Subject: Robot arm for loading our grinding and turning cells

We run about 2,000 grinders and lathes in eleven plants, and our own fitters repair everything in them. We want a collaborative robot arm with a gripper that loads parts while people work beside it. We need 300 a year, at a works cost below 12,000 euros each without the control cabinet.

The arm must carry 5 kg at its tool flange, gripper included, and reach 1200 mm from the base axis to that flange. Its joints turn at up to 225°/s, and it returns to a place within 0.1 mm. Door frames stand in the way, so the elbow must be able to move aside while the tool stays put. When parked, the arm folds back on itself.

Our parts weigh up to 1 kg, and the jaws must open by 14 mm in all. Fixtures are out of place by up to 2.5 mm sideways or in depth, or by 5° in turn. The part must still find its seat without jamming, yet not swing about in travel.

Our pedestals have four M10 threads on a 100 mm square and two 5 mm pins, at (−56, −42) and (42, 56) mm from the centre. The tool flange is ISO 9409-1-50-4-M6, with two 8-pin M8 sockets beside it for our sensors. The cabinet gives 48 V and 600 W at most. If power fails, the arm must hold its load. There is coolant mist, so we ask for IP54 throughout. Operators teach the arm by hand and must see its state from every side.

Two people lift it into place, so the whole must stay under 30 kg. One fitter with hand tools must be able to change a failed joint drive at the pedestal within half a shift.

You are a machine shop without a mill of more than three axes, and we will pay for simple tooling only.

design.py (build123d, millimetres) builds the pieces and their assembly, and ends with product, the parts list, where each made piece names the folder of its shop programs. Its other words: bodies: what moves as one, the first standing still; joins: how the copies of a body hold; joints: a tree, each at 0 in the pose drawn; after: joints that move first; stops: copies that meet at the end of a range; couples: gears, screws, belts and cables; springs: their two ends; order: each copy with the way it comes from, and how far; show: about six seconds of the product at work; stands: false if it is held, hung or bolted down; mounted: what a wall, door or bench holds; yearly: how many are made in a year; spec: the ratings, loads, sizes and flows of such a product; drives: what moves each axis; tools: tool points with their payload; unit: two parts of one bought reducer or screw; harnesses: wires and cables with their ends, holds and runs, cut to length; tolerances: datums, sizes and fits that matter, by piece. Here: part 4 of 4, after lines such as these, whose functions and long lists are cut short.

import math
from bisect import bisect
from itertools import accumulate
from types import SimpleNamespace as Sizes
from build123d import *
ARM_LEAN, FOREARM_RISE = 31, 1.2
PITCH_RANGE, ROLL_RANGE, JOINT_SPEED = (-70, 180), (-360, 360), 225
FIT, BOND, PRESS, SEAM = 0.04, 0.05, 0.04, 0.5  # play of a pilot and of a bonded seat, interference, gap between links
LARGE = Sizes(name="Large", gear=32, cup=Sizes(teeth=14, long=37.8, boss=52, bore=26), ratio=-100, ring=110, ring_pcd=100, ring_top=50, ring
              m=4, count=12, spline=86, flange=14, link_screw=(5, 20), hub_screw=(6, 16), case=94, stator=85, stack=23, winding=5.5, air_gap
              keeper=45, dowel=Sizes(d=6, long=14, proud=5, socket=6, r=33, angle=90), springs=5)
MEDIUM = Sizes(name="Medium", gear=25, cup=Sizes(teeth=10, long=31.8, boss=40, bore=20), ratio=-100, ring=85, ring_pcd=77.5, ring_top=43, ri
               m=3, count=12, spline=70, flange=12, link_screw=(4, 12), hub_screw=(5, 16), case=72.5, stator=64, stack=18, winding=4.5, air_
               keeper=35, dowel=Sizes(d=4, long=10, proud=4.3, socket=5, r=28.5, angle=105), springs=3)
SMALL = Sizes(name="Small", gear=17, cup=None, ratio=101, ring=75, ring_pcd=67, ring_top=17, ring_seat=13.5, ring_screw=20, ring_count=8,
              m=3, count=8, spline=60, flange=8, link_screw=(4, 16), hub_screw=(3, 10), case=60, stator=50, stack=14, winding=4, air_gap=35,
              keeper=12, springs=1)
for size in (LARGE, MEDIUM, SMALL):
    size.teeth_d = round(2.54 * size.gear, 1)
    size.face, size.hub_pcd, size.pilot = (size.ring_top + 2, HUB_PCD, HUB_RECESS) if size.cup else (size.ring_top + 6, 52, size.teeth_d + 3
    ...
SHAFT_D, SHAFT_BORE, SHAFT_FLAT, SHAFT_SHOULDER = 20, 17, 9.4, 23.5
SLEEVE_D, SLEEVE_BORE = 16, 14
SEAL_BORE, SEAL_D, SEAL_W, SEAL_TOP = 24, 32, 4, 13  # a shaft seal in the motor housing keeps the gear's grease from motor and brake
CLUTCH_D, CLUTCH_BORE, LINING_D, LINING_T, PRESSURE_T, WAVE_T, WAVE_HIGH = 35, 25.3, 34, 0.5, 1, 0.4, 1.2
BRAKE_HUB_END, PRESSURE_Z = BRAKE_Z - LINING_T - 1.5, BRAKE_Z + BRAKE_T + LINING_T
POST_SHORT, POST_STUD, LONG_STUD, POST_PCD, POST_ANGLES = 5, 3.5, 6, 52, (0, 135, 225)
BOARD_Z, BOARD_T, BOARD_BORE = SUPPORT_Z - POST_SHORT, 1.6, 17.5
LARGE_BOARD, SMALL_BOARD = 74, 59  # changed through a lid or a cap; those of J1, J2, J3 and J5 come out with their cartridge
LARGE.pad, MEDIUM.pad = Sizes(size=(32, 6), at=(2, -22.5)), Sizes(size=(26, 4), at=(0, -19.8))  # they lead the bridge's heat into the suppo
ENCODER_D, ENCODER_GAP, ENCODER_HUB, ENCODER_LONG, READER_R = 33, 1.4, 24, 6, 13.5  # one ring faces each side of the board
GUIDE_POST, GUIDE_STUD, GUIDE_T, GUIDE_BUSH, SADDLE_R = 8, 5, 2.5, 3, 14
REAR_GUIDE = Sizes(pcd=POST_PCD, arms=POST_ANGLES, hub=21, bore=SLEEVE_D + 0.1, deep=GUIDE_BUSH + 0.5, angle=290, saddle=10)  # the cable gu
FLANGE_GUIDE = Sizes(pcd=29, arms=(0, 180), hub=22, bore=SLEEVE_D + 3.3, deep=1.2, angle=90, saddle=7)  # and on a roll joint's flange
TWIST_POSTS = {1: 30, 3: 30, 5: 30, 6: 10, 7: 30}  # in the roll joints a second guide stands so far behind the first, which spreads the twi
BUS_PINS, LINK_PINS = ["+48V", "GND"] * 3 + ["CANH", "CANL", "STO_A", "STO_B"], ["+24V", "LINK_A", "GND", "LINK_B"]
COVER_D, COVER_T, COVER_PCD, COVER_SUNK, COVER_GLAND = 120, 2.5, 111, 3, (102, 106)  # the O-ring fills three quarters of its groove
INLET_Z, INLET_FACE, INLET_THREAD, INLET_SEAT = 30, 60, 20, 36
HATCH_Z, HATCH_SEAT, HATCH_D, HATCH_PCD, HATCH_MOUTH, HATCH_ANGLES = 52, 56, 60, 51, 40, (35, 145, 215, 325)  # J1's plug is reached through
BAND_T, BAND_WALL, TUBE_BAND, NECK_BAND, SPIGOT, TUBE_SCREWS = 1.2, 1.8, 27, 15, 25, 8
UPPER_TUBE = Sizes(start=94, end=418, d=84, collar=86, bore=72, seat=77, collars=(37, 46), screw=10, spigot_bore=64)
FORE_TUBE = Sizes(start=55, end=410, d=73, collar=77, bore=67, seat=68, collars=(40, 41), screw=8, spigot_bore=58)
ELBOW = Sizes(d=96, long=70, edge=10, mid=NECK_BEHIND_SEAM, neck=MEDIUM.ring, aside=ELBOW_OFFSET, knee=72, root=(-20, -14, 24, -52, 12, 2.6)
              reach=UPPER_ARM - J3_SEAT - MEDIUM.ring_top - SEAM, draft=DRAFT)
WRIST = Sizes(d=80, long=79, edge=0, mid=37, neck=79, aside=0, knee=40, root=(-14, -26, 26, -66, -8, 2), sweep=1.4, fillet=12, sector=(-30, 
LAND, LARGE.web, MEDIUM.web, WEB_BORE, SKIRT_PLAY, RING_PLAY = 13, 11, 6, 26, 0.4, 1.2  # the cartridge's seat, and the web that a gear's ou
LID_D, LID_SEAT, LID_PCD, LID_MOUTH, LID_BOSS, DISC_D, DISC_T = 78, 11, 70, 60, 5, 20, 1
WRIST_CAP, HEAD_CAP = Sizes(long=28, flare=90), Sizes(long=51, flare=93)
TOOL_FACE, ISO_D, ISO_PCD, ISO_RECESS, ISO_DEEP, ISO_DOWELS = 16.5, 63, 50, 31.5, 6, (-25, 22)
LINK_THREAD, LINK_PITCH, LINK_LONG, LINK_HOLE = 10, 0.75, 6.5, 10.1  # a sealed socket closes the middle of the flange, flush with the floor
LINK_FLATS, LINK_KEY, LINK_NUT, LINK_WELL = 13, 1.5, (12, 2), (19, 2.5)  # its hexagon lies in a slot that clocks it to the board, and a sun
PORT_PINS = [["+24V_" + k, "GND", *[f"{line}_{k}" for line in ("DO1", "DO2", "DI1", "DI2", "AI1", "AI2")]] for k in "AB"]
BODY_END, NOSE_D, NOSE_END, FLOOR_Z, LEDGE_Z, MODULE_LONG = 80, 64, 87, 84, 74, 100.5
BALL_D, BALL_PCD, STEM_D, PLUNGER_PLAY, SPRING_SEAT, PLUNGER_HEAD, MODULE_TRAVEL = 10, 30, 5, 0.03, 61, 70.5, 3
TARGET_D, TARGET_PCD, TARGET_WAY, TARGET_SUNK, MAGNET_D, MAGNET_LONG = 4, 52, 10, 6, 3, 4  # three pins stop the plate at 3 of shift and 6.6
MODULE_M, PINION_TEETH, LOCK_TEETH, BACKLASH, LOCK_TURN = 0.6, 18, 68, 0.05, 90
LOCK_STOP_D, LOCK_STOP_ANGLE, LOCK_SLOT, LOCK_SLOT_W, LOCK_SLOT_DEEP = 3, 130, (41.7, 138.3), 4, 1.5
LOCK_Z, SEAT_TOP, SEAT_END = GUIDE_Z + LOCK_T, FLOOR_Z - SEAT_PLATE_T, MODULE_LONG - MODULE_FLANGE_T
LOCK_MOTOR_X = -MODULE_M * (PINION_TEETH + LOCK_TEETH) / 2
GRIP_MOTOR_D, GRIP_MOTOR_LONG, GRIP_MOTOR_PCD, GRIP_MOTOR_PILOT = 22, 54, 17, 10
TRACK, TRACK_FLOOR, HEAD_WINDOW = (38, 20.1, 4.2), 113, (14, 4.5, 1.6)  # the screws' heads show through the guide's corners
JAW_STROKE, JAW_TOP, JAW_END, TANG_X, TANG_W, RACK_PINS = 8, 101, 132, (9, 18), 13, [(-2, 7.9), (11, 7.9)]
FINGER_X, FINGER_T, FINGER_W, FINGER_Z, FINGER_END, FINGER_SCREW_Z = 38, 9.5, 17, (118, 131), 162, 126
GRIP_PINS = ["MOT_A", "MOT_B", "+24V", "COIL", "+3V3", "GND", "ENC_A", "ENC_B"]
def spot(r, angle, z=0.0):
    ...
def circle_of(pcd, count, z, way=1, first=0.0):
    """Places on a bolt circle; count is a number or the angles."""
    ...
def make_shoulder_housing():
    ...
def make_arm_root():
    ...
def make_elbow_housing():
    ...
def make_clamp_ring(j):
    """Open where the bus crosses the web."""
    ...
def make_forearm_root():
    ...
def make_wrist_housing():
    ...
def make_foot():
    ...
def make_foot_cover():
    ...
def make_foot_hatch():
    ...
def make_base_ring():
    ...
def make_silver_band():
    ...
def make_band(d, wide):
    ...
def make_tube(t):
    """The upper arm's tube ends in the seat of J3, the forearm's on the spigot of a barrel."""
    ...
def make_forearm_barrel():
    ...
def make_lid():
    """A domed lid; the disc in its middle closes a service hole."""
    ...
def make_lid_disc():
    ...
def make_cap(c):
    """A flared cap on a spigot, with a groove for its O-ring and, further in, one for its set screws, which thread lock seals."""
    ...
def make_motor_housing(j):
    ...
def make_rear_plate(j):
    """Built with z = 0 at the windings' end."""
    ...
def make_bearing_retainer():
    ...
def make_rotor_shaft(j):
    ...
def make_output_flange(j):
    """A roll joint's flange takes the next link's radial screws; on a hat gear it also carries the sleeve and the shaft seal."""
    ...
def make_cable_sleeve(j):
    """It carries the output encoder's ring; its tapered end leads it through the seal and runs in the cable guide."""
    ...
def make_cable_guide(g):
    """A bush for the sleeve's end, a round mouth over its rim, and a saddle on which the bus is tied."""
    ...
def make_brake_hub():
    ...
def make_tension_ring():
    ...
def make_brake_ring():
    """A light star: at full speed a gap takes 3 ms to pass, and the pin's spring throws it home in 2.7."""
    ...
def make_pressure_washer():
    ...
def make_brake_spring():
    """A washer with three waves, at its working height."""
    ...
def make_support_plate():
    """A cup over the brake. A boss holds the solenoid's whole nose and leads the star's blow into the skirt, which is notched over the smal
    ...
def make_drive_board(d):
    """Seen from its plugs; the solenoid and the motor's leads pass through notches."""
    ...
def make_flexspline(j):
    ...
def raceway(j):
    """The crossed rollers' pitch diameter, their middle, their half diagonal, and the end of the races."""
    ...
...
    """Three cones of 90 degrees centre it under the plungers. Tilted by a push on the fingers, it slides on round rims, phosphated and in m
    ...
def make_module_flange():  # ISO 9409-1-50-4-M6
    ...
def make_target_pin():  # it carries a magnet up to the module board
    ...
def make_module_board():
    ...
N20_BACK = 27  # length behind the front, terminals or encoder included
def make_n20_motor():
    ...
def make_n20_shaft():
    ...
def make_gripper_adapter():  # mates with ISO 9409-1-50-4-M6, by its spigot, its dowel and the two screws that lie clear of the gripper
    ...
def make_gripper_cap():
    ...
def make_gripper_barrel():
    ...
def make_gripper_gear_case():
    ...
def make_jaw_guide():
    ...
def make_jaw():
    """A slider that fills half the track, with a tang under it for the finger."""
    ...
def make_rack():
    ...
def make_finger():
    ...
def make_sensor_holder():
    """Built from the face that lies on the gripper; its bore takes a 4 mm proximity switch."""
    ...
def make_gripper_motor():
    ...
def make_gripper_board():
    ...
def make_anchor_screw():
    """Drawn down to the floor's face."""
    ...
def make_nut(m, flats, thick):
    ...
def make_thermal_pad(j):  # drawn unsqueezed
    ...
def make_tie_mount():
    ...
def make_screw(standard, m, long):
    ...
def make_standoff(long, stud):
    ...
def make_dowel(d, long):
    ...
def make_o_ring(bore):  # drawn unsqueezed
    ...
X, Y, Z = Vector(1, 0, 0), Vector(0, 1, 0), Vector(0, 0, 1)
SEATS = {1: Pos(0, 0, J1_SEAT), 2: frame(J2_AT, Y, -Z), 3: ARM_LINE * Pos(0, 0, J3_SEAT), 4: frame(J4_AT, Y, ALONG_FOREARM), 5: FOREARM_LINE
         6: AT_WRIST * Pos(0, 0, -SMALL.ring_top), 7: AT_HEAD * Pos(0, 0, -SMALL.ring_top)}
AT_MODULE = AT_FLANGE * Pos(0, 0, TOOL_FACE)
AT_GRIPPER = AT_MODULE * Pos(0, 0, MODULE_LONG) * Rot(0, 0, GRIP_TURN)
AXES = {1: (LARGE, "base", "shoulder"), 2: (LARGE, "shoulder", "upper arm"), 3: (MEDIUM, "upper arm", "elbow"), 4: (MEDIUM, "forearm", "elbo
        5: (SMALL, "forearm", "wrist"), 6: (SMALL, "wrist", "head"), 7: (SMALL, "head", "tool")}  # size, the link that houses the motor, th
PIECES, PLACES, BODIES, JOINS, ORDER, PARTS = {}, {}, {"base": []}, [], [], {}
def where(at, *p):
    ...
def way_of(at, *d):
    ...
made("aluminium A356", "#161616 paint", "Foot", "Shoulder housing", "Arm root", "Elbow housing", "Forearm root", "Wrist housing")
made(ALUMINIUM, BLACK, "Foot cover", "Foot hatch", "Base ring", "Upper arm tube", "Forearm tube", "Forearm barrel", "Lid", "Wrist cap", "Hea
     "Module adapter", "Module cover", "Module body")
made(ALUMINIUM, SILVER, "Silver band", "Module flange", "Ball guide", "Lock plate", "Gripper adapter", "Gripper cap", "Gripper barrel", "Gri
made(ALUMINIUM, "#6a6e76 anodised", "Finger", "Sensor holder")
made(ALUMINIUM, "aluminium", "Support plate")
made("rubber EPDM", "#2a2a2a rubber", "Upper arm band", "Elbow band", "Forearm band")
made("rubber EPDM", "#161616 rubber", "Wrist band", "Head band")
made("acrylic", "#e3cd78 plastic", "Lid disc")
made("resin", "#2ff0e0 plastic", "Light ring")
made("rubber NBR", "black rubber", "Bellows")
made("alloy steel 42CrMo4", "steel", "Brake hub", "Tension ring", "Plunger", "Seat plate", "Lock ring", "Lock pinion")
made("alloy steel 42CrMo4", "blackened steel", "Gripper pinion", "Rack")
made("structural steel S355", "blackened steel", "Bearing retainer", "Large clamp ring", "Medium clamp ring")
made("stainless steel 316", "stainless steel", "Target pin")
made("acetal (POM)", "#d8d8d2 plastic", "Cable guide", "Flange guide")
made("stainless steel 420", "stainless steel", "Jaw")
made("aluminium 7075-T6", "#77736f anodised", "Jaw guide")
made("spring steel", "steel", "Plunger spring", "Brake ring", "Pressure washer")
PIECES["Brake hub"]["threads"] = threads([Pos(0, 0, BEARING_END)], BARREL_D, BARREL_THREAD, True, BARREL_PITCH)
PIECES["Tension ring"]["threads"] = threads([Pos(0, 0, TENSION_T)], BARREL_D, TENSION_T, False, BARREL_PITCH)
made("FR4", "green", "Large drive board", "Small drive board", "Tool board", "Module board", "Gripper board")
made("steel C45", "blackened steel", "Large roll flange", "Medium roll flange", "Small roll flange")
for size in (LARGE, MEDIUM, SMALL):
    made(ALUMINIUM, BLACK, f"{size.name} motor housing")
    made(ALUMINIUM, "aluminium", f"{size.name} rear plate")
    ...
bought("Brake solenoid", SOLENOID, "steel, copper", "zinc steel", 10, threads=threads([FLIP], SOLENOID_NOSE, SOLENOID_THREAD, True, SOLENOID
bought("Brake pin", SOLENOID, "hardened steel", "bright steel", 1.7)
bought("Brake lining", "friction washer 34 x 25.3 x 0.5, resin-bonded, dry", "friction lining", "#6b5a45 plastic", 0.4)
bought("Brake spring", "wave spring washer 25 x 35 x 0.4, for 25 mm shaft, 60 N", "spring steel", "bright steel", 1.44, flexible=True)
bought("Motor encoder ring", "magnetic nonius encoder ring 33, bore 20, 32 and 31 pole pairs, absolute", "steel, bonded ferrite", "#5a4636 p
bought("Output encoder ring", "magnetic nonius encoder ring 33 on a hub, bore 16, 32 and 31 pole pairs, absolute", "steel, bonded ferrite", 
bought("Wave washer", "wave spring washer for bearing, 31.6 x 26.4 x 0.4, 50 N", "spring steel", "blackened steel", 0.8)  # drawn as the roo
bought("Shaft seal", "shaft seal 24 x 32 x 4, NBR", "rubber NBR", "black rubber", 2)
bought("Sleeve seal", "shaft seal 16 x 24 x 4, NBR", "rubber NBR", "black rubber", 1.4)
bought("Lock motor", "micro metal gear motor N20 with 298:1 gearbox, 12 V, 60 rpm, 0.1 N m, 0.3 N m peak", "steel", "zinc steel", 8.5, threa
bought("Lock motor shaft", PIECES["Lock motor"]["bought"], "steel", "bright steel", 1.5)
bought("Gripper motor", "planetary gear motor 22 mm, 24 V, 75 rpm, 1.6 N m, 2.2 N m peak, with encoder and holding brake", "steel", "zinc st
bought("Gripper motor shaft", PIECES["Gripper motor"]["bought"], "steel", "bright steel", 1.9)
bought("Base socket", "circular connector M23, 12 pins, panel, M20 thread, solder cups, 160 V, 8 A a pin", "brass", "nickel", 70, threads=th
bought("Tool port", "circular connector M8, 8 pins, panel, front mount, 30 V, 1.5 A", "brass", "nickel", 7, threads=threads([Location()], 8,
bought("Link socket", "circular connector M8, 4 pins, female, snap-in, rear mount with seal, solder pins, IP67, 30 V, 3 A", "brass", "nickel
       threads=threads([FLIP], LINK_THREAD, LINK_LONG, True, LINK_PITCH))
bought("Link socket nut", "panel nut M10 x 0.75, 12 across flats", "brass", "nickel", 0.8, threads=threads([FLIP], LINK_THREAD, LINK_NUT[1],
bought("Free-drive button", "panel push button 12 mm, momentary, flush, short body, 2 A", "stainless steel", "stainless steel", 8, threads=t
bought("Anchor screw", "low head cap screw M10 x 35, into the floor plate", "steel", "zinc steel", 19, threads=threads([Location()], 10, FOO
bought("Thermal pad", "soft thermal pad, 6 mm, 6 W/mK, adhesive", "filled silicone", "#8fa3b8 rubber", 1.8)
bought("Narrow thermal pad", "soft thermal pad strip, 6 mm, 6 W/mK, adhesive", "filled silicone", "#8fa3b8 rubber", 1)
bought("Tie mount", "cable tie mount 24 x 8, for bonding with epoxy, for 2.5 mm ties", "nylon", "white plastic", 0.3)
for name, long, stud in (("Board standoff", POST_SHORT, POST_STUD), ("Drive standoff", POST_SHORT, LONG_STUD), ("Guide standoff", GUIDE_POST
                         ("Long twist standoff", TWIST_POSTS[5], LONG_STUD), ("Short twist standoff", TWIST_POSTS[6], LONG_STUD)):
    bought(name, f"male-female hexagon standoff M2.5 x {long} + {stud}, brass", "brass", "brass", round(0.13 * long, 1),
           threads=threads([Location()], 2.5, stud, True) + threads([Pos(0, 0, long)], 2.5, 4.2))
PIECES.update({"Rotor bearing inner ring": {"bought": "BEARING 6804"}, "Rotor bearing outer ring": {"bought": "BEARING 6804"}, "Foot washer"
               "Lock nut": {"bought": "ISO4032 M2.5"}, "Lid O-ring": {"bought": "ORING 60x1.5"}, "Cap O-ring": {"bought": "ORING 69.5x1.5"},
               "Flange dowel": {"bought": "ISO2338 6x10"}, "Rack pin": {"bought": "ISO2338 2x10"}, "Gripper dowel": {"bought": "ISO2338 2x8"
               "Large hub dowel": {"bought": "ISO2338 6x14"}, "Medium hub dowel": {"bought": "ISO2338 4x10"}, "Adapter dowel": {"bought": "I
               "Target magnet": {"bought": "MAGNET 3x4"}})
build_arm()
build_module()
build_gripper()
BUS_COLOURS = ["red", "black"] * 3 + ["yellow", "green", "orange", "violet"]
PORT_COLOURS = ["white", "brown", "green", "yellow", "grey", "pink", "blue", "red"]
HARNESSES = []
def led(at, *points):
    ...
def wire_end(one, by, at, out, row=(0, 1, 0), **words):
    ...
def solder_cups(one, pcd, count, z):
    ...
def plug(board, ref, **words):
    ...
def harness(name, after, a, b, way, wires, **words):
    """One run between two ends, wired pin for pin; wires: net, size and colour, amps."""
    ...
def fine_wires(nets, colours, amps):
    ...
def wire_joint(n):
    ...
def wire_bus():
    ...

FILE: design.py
def wire_tool():
    tool, (module, module_screw), (gripper, gripper_screw) = "Tool board-1", PARTS["module"], PARTS["gripper"]
    link = [(net, f"AWG24 PTFE flex {colour}", amps) for net, colour, amps in zip(LINK_PINS, ("brown", "white", "blue", "black"), (1.6, 0.05) * 2)]
    for k, nets in enumerate(PORT_PINS, 1):
        harness(f"Port {k} leads", f"Tool port-{k}", solder_cups(f"Tool port-{k}", 5, 8, -12), plug(tool, f"J{k + 1}", keyed=f"label {k}"), [60], fine_wires(nets, PORT_COLOURS, 0.5))
    harness("Button leads", "Free-drive button-1", solder_cups("Free-drive button-1", 5, 2, -14), plug(tool, "J4"), [56], fine_wires(["BUTTON", "GND"], ["white", "black"], 0.01))
    harness("Module link", module_screw, wire_end("Link socket-1", "M8 4", (0, 0, LINK_LONG), Z), plug(module, "J1"), [90], link, cover="twisted")
    harness("Lock motor leads", module_screw, solder_cups("Lock motor-1", 8, 2, -N20_BACK), plug(module, "J3"), [38], fine_wires(GRIP_PINS[:2], BUS_COLOURS, 0.2))
    coil = led(AT_MODULE, (0, 0, SEAT_TOP), (0, 0, MODULE_LONG - ISO_DEEP), *[spot(r, 70 * k, MODULE_LONG - 4 + k) for k, r in enumerate((6, 9, 9, 8, 5))])  # its slack lies in the gripper's adapter
    harness("Gripper link", module_screw, plug(module, "J2"), plug(gripper, "J1", fitted_in_place=True), [92, *coil], link, cover="twisted")
    harness("Gripper motor leads", gripper_screw, wire_end("Gripper motor-1", "lead", (0, -5, -GRIP_MOTOR_LONG), -Z, X, pitch=1), plug(gripper, "J2"), [60], fine_wires(GRIP_PINS, PORT_COLOURS, 0.5))


for axis in AXES:
    wire_joint(axis)
wire_bus()
wire_tool()


def placed(name, piece):
    return [at * piece for at in PLACES[name]]


if __name__ == "__main__":
    assembly = Compound(children=[
        *placed("Foot", make_foot()),  # Foot
        *placed("Base ring", make_base_ring()),  # Base ring
        *placed("Large motor housing", make_motor_housing(LARGE)),  # Large motor housing
        *placed("Large motor stator", make_stator(LARGE)),  # Large motor stator
        *placed("Large motor windings", make_windings(LARGE)),  # Large motor windings
        *placed("Wave washer", make_plain_ring(26.4, 31.6, 1)),  # Wave washer
        *placed("Large rotor shaft", make_rotor_shaft(LARGE)),  # Large rotor shaft
        *placed("Large motor rotor", make_rotor(LARGE)),  # Large motor rotor
        *placed("Rotor bearing inner ring", make_bearing_inner_ring()),  # Rotor bearing inner ring
        *placed("Rotor bearing outer ring", make_bearing_outer_ring()),  # Rotor bearing outer ring
        *placed("Large rear plate", make_rear_plate(LARGE)),  # Large rear plate
        *placed("Cap screw M2.5x10, thread lock", make_screw("ISO4762", 2.5, 10)),  # Cap screw M2.5x10, thread lock
        *placed("Bearing retainer", make_bearing_retainer()),  # Bearing retainer
        *placed("Cap screw M2x6, thread lock", make_screw("ISO4762", 2, 6)),  # Cap screw M2x6, thread lock
        *placed("Brake hub", make_brake_hub()),  # Brake hub
        *placed("Tension ring", make_tension_ring()),  # Tension ring
        *placed("Brake ring", make_brake_ring()),  # Brake ring
        *placed("Brake lining", make_plain_ring(CLUTCH_BORE, LINING_D, LINING_T)),  # Brake lining
        *placed("Pressure washer", make_pressure_washer()),  # Pressure washer
        *placed("Brake spring", make_brake_spring()),  # Brake spring
        *placed("Motor encoder ring", make_plain_ring(SHAFT_D + BOND, ENCODER_D, BRAKE_HUB_END - BOARD_Z - ENCODER_GAP)),  # Motor encoder ring
        *placed("Support plate", make_support_plate()),  # Support plate
        *placed("Cap screw M2.5x12, thread lock", make_screw("ISO4762", 2.5, 12)),  # Cap screw M2.5x12, thread lock
        *placed("Brake solenoid", make_solenoid()),  # Brake solenoid
        *placed("Brake pin", make_brake_pin()),  # Brake pin
        *placed("Large wave generator", make_wave_generator(LARGE)),  # Large wave generator
        *placed("Sleeve seal", make_shaft_seal(SLEEVE_D - BOND, SEAL_BORE)),  # Sleeve seal
        *placed("Large circular spline", make_circular_spline(LARGE)),  # Large circular spline
        *placed("Large output bearing outer ring", make_outer_ring(LARGE)),  # Large output bearing outer ring
        *placed("Large crossed rollers", make_rollers(LARGE)),  # Large crossed rollers
        *placed("Large lip seal", make_lip_seal(LARGE)),  # Large lip seal
        *placed("Large output bearing inner ring", make_inner_ring(LARGE)),  # Large output bearing inner ring
        *placed("Large flexspline", make_flexspline(LARGE)),  # Large flexspline
        *placed("Large cable sleeve", make_cable_sleeve(LARGE)),  # Large cable sleeve
        *placed("Large roll flange", make_output_flange(LARGE)),  # Large roll flange
        *placed("Cap screw M6x16, thread lock", make_screw("ISO4762", 6, 16)),  # Cap screw M6x16, thread lock
        *placed("Tie mount", make_tie_mount()),  # Tie mount
        *placed("Output encoder ring", make_output_encoder_ring()),  # Output encoder ring
        *placed("Set screw M3x4, thread lock", make_screw("ISO4026", 3, 4)),  # Set screw M3x4, thread lock
        *placed("Thermal pad", make_thermal_pad(LARGE)),  # Thermal pad
        *placed("Drive standoff", make_standoff(POST_SHORT, LONG_STUD)),  # Drive standoff
        *placed("Large drive board", make_drive_board(LARGE_BOARD)),  # Large drive board
        *placed("Guide standoff", make_standoff(GUIDE_POST, GUIDE_STUD)),  # Guide standoff
        *placed("Cable guide", make_cable_guide(REAR_GUIDE)),  # Cable guide
        *placed("Flange guide", make_cable_guide(FLANGE_GUIDE)),  # Flange guide
        *placed("Long twist standoff", make_standoff(TWIST_POSTS[5], LONG_STUD)),  # Long twist standoff
        *placed("Short twist standoff", make_standoff(TWIST_POSTS[6], LONG_STUD)),  # Short twist standoff
        *placed("Cap screw M2.5x6, thread lock", make_screw("ISO4762", 2.5, 6)),  # Cap screw M2.5x6, thread lock
        *placed("Cap screw M2.5x5, thread lock", make_screw("ISO4762", 2.5, 5)),  # Cap screw M2.5x5, thread lock
        *placed("Cap screw M4x60, thread lock", make_screw("ISO4762", 4, 60)),  # Cap screw M4x60, thread lock
        *placed("Silver band", make_silver_band()),  # Silver band
        *placed("Shoulder housing", make_shoulder_housing()),  # Shoulder housing
        *placed("Countersunk screw M5x20, thread lock", make_screw("ISO10642", 5, 20)),  # Countersunk screw M5x20, thread lock
        *placed("Countersunk screw M3x8, thread lock", make_screw("ISO10642", 3, 8)),  # Countersunk screw M3x8, thread lock
        *placed("Base socket", make_panel_socket(INLET_THREAD, 11, 28, 7, 25, 26, 12)),  # Base socket
        *placed("Cap screw M4x8, thread lock", make_screw("ISO4762", 4, 8)),  # Cap screw M4x8, thread lock
        *placed("Foot cover", make_foot_cover()),  # Foot cover
        *placed("Foot O-ring", make_o_ring(COVER_GLAND[0])),  # Foot O-ring
        *placed("Hatch O-ring", make_o_ring(HATCH_MOUTH)),  # Hatch O-ring
        *placed("Foot hatch", make_foot_hatch()),  # Foot hatch
        *placed("Foot washer", make_plain_ring(10.5, 20, 2)),  # Foot washer
        *placed("Anchor screw", make_anchor_screw()),  # Anchor screw
        *placed("Cap screw M4x50, thread lock", make_screw("ISO4762", 4, 50)),  # Cap screw M4x50, thread lock
        *placed("Arm root", make_arm_root()),  # Arm root
        *placed("Large hub dowel", make_dowel(LARGE.dowel.d, LARGE.dowel.long)),  # Large hub dowel
        *placed("Large clamp ring", make_clamp_ring(LARGE)),  # Large clamp ring
        *placed("Cap screw M6x25, thread lock", make_screw("ISO4762", 6, 25)),  # Cap screw M6x25, thread lock
        *placed("Upper arm tube", make_tube(UPPER_TUBE)),  # Upper arm tube
        *placed("Countersunk screw M4x10, thread lock", make_screw("ISO10642", 4, 10)),  # Countersunk screw M4x10, thread lock
        *placed("Upper arm band", make_band(UPPER_TUBE.collar, TUBE_BAND)),  # Upper arm band
        *placed("Medium motor housing", make_motor_housing(MEDIUM)),  # Medium motor housing
        *placed("Medium motor stator", make_stator(MEDIUM)),  # Medium motor stator
        *placed("Medium motor windings", make_windings(MEDIUM)),  # Medium motor windings
        *placed("Medium rotor shaft", make_rotor_shaft(MEDIUM)),  # Medium rotor shaft
        *placed("Medium motor rotor", make_rotor(MEDIUM)),  # Medium motor rotor
        *placed("Medium rear plate", make_rear_plate(MEDIUM)),  # Medium rear plate
        *placed("Medium wave generator", make_wave_generator(MEDIUM)),  # Medium wave generator
        *placed("Medium circular spline", make_circular_spline(MEDIUM)),  # Medium circular spline
        *placed("Medium output bearing outer ring", make_outer_ring(MEDIUM)),  # Medium output bearing outer ring
        *placed("Medium crossed rollers", make_rollers(MEDIUM)),  # Medium crossed rollers
        *placed("Medium lip seal", make_lip_seal(MEDIUM)),  # Medium lip seal
        *placed("Medium output bearing inner ring", make_inner_ring(MEDIUM)),  # Medium output bearing inner ring
        *placed("Medium flexspline", make_flexspline(MEDIUM)),  # Medium flexspline
        *placed("Medium cable sleeve", make_cable_sleeve(MEDIUM)),  # Medium cable sleeve
        *placed("Medium roll flange", make_output_flange(MEDIUM)),  # Medium roll flange
        *placed("Cap screw M5x16, thread lock", make_screw("ISO4762", 5, 16)),  # Cap screw M5x16, thread lock
        *placed("Small drive board", make_drive_board(SMALL_BOARD)),  # Small drive board
        *placed("Narrow thermal pad", make_thermal_pad(MEDIUM)),  # Narrow thermal pad
        *placed("Cap screw M3x45, thread lock", make_screw("ISO4762", 3, 45)),  # Cap screw M3x45, thread lock
        *placed("Elbow housing", make_elbow_housing()),  # Elbow housing
        *placed("Medium hub dowel", make_dowel(MEDIUM.dowel.d, MEDIUM.dowel.long)),  # Medium hub dowel
        *placed("Medium clamp ring", make_clamp_ring(MEDIUM)),  # Medium clamp ring
        *placed("Cap screw M5x20, thread lock", make_screw("ISO4762", 5, 20)),  # Cap screw M5x20, thread lock
        *placed("Countersunk screw M4x12, thread lock", make_screw("ISO10642", 4, 12)),  # Countersunk screw M4x12, thread lock
        *placed("Elbow band", make_band(ELBOW.neck, NECK_BAND)),  # Elbow band
        *placed("Forearm root", make_forearm_root()),  # Forearm root
        *placed("Forearm tube", make_tube(FORE_TUBE)),  # Forearm tube
        *placed("Countersunk screw M4x8, thread lock", make_screw("ISO10642", 4, 8)),  # Countersunk screw M4x8, thread lock
        *placed("Forearm barrel", make_forearm_barrel()),  # Forearm barrel
        *placed("Forearm band", make_band(FORE_TUBE.collar, TUBE_BAND)),  # Forearm band
        *placed("Small motor housing", make_motor_housing(SMALL)),  # Small motor housing
        *placed("Small motor stator", make_stator(SMALL)),  # Small motor stator
        *placed("Small motor windings", make_windings(SMALL)),  # Small motor windings
        *placed("Small rotor shaft", make_rotor_shaft(SMALL)),  # Small rotor shaft
        *placed("Small motor rotor", make_rotor(SMALL)),  # Small motor rotor
        *placed("Small rear plate", make_rear_plate(SMALL)),  # Small rear plate
        *placed("Small wave generator", make_wave_generator(SMALL)),  # Small wave generator
        *placed("Small flexspline", make_flexspline(SMALL)),  # Small flexspline
        *placed("Small output bearing outer ring", make_outer_ring(SMALL)),  # Small output bearing outer ring
        *placed("Small crossed rollers", make_rollers(SMALL)),  # Small crossed rollers
        *placed("Small lip seal", make_lip_seal(SMALL)),  # Small lip seal
        *placed("Small output bearing inner ring", make_inner_ring(SMALL)),  # Small output bearing inner ring
        *placed("Small circular spline", make_circular_spline(SMALL)),  # Small circular spline
        *placed("Cap screw M3x12, thread lock", make_screw("ISO4762", 3, 12)),  # Cap screw M3x12, thread lock
        *placed("Small roll flange", make_output_flange(SMALL)),  # Small roll flange
        *placed("Shaft seal", make_shaft_seal(SEAL_BORE, SEAL_D)),  # Shaft seal
        *placed("Small cable sleeve", make_cable_sleeve(SMALL)),  # Small cable sleeve
        *placed("Cap screw M3x10, thread lock", make_screw("ISO4762", 3, 10)),  # Cap screw M3x10, thread lock
        *placed("Cap screw M3x20, thread lock", make_screw("ISO4762", 3, 20)),  # Cap screw M3x20, thread lock
        *placed("Wrist housing", make_wrist_housing()),  # Wrist housing
        *placed("Countersunk screw M4x16, thread lock", make_screw("ISO10642", 4, 16)),  # Countersunk screw M4x16, thread lock
        *placed("Wrist band", make_band(WRIST.neck, NECK_BAND)),  # Wrist band
        *placed("Port ring", make_port_ring()),  # Port ring
        *placed("Head band", make_band(WRIST.d, NECK_BAND)),  # Head band
        *placed("Tool port", make_panel_socket(8, 12, 10, 2, 9, 9, 8)),  # Tool port
        *placed("Free-drive button", make_button()),  # Free-drive button
        *placed("Tool flange", make_tool_flange()),  # Tool flange
        *placed("Link socket", make_link_socket()),  # Link socket
        *placed("Link socket nut", make_nut(LINK_THREAD, *LINK_NUT)),  # Link socket nut
        *placed("Board standoff", make_standoff(POST_SHORT, POST_STUD)),  # Board standoff
        *placed("Tool board", make_tool_board()),  # Tool board
        *placed("Cap screw M4x12, thread lock", make_screw("ISO4762", 4, 12)),  # Cap screw M4x12, thread lock
        *placed("Lid", make_lid()),  # Lid
        *placed("Lid disc", make_lid_disc()),  # Lid disc
        *placed("Lid O-ring", make_o_ring(LID_MOUTH)),  # Lid O-ring
        *placed("Cap screw M3x6, thread lock", make_screw("ISO4762", 3, 6)),  # Cap screw M3x6, thread lock
        *placed("Wrist cap", make_cap(WRIST_CAP)),  # Wrist cap
        *placed("Cap O-ring", make_o_ring(69.5)),  # Cap O-ring
        *placed("Set screw M3x5, thread lock", make_screw("ISO4026", 3, 5)),  # Set screw M3x5, thread lock
        *placed("Head cap", make_cap(HEAD_CAP)),  # Head cap
        *placed("Flange dowel", make_dowel(6, 10)),  # Flange dowel
        *placed("Module adapter", make_module_adapter()),  # Module adapter
        *placed("Cap screw M6x12, thread lock", make_screw("ISO4762", 6, 12)),  # Cap screw M6x12, thread lock
        *placed("Module body", make_module_body()),  # Module body
        *placed("Seat plate", make_seat_plate()),  # Seat plate
        *placed("Module flange", make_module_flange()),  # Module flange
        *placed("Ball guide", make_ball_guide()),  # Ball guide
        *placed("Plunger spring", make_plain_ring(SPRING.outer - 2 * SPRING.wire, SPRING.outer, SPRING.fitted)),  # Plunger spring
        *placed("Plunger", make_plunger()),  # Plunger
        *placed("Target pin", make_target_pin()),  # Target pin
        *placed("Target magnet", make_dowel(MAGNET_D, MAGNET_LONG)),  # Target magnet
        *placed("Lock ring", make_lock_ring()),  # Lock ring
        *placed("Lock plate", make_lock_plate()),  # Lock plate
        *placed("Lock stop pin", make_dowel(LOCK_STOP_D, 6)),  # Lock stop pin
        *placed("Lock motor", make_n20_motor()),  # Lock motor
        *placed("Lock motor shaft", make_n20_shaft()),  # Lock motor shaft
        *placed("Cap screw M1.6x3, thread lock", make_screw("ISO4762", 1.6, 3)),  # Cap screw M1.6x3, thread lock
        *placed("Lock pinion", make_pinion(3, 5)),  # Lock pinion
        *placed("Cap screw M3x35, thread lock", make_screw("ISO4762", 3, 35)),  # Cap screw M3x35, thread lock
        *placed("Module board", make_module_board()),  # Module board
        *placed("Light ring", make_light_ring()),  # Light ring
        *placed("Module cover", make_module_cover()),  # Module cover
        *placed("Cap screw M3x40, thread lock", make_screw("ISO4762", 3, 40)),  # Cap screw M3x40, thread lock
        *placed("Bellows", make_bellows()),  # Bellows
        *placed("Gripper adapter", make_gripper_adapter()),  # Gripper adapter
        *placed("Gripper cap", make_gripper_cap()),  # Gripper cap
        *placed("Gripper dowel", make_dowel(2, 8)),  # Gripper dowel
        *placed("Adapter dowel", make_dowel(4, 8)),  # Adapter dowel

        *placed("Gripper board", make_gripper_board()),  # Gripper board
        *placed("Gripper barrel", make_gripper_barrel()),  # Gripper barrel
        *placed("Gripper gear case", make_gripper_gear_case()),  # Gripper gear case
        *placed("Gripper motor", make_gripper_motor()),  # Gripper motor
        *placed("Gripper motor shaft", flatted_shaft(4, -8, 12.7, 5)),  # Gripper motor shaft
        *placed("Cap screw M2x8, thread lock", make_screw("ISO4762", 2, 8)),  # Cap screw M2x8, thread lock
        *placed("Gripper pinion", make_pinion(4, 6.4)),  # Gripper pinion
        *placed("Sensor holder", make_sensor_holder()),  # Sensor holder
        *placed("Jaw guide", make_jaw_guide()),  # Jaw guide
        *placed("Jaw", make_jaw()),  # Jaw
        *placed("Rack pin", make_dowel(2, 10)),  # Rack pin
        *placed("Rack", make_rack()),  # Rack
        *placed("Cap screw M3x60, thread lock", make_screw("ISO4762", 3, 60)),  # Cap screw M3x60, thread lock
        *placed("Lock nut", make_nut(2.5, 5, 2)),  # Lock nut
        *placed("Cap screw M2.5x16, thread lock", make_screw("ISO4762", 2.5, 16)),  # Cap screw M2.5x16, thread lock
        *placed("Finger", make_finger()),  # Finger
        *placed("Cap screw M3x16, thread lock", make_screw("ISO4762", 3, 16)),  # Cap screw M3x16, thread lock
    ])

PITCH_POSE = {2: -ARM_LEAN, 4: ARM_LEAN + 90 - FOREARM_RISE}
LINKS = ["base", "shoulder", "upper arm", "elbow", "forearm", "wrist", "head", "tool"]
PINION_R = MODULE_M * PINION_TEETH / 2
product = {
    "name": "Seven-axis collaborative robot arm with compliance module and parallel gripper",
    "yearly": 300,
    "pieces": PIECES,
    "bodies": BODIES,
    "joins": JOINS,
    "joints": [
        *[{"name": f"J{n}", "type": "hinge", "on": LINKS[n - 1], "moves": LINKS[n], "at": where(SEATS[n], 0, 0, raceway(AXES[n][0])[1]),
           "axis": [0, -1, 0] if n in PITCH_POSE else way_of(SEATS[n]), "range": [end - PITCH_POSE[n] for end in PITCH_RANGE] if n in PITCH_POSE else list(ROLL_RANGE)} for n in AXES],
        *[{"name": f"J{n} rotor", "type": "hinge", "on": AXES[n][1], "moves": f"J{n} rotor", "at": where(SEATS[n], 0, 0, 0), "axis": way_of(SEATS[n])} for n in AXES],
        {"name": "lock", "type": "hinge", "on": "tool", "moves": "lock ring", "at": where(AT_MODULE, 0, 0, LOCK_Z), "axis": way_of(AT_MODULE), "range": [0, LOCK_TURN]},
        {"name": "lock pinion", "type": "hinge", "on": "tool", "moves": "lock pinion", "at": where(AT_MODULE, LOCK_MOTOR_X, 0, LOCK_Z), "axis": way_of(AT_MODULE)},
        # Unlocked, the plate also shifts, tilts and twists under its plungers, as far as the target pins let it; only its stroke is a joint here
        {"name": "yield", "type": "slide", "on": "tool", "moves": "module plate", "at": where(AT_MODULE, 0, 0, LEDGE_Z), "axis": [0, 0, 1], "range": [0, MODULE_TRAVEL], "after": {"lock": LOCK_TURN}},
        {"name": "grip", "type": "slide", "on": "module plate", "moves": "right jaw", "at": where(AT_GRIPPER, 0, 0, TRACK_FLOOR), "axis": [-1, 0, 0], "range": [0, JAW_STROKE]},
        {"name": "left jaw", "type": "slide", "on": "module plate", "moves": "left jaw", "at": where(AT_GRIPPER, 0, 0, TRACK_FLOOR), "axis": [1, 0, 0], "range": [0, JAW_STROKE]},
        {"name": "gripper pinion", "type": "hinge", "on": "module plate", "moves": "gripper pinion", "at": where(AT_GRIPPER, 0, 0, JAW_TOP), "axis": way_of(AT_GRIPPER)},
    ],
    "stops": [{"joint": "lock", "at": 0, "between": ["Lock ring-1", "Plunger-1"]}, {"joint": "lock", "at": LOCK_TURN, "between": ["Lock ring-1", "Lock stop pin-1"]},
              {"joint": "yield", "at": 0, "between": ["Seat plate-1", "Module body-1"]}, {"joint": "yield", "at": MODULE_TRAVEL, "between": ["Seat plate-1", "Ball guide-1"]},
              *[{"joint": joint, "at": end, "between": [jaw, "Jaw guide-1"]} for joint, jaw in (("grip", "Jaw-1"), ("left jaw", "Jaw-2")) for end in (0, JAW_STROKE)]],
    "couples": [
        *[{"follows": f"J{n} rotor", "drive": f"J{n}", "ratio": AXES[n][0].ratio * (-1 if n == 2 else 1), "between": [PARTS[n].cam, PARTS[n].held if n == 4 else PARTS[n].turned], "unit": True} for n in AXES],
        {"follows": "lock pinion", "drive": "lock", "ratio": -LOCK_TEETH / PINION_TEETH, "between": ["Lock pinion-1", "Lock ring-1"]},
        {"follows": "gripper pinion", "drive": "grip", "ratio": math.degrees(1 / PINION_R), "between": ["Gripper pinion-1", "Rack-1"]},
        {"follows": "left jaw", "drive": "gripper pinion", "ratio": math.radians(PINION_R), "between": ["Rack-2", "Gripper pinion-1"]},
    ],
    "springs": [*[{"copy": f"Plunger spring-{k + 1}", "from": ["tool", where(AT_MODULE * p, 0, 0, 0)], "to": ["module plate", where(AT_MODULE * p, 0, 0, SPRING.fitted)]}
                  for k, p in enumerate(circle_of(BALL_PCD, 3, SPRING_SEAT))],
                # The bellows only follows the stroke and presses on nothing
                {"copy": "Bellows-1", "from": ["tool", where(AT_MODULE, 0, 0, BODY_END)], "to": ["module plate", where(AT_MODULE, 0, 0, MODULE_LONG - 0.5)]}],
    "drives": [
        *[{"joint": f"J{n}", "by": [PARTS[n].stator, PARTS[n].rotor], "rated": AXES[n][0].rated, "peak": AXES[n][0].peak, "speed": JOINT_SPEED, "brake": True} for n in AXES],
        {"joint": "lock", "by": ["Lock motor-1", "Lock motor shaft-1"], "rated": 0.3, "peak": 0.8, "speed": 90},
        {"joint": "grip", "by": ["Gripper motor-1", "Gripper motor shaft-1"], "rated": 145, "peak": 215, "speed": 40, "brake": True},  # both jaws, less the guides' friction
    ],
    "tools": [{"on": "Tool flange-1", "at": where(AT_MODULE, 0, 0, 0), "payload_kg": 5}, {"on": "Finger-1", "at": where(AT_GRIPPER, 0, 0, FINGER_END - 12), "payload_kg": 1}],
    "order": ORDER,
    "harnesses": HARNESSES,
    "show": [{"move": {"J2": 28, "J4": 12, "J6": -40}, "seconds": 1.2},
             {"move": {"grip": JAW_STROKE}, "seconds": 0.5},
             {"move": {"J1": 50, "J2": 0, "J3": 35, "J4": -25, "J5": -40, "J6": 25, "J7": 90}, "seconds": 1.5},
             {"move": {"J1": 120, "J2": 45, "J3": 0, "J4": -10, "J5": 0, "J6": -35, "J7": 180}, "seconds": 1.5},
             {"move": {"grip": 0, "lock": LOCK_TURN}, "seconds": 1},
             {"move": {"lock": 0, **{f"J{n}": 0 for n in AXES}}, "seconds": 1.5}],
    "tolerances": {"together": [["Jaw", "Rack"]]},
    "stands": False,
    "mounted": ["Foot-1", *PARTS["bolts"]],
    "spec": {"grams": 27000, "volts": 48, "watts": 600, "ip": 54, "mates": [["Foot-1", "holes 100"], ["Tool flange-1", "PCD 50"]]},
}
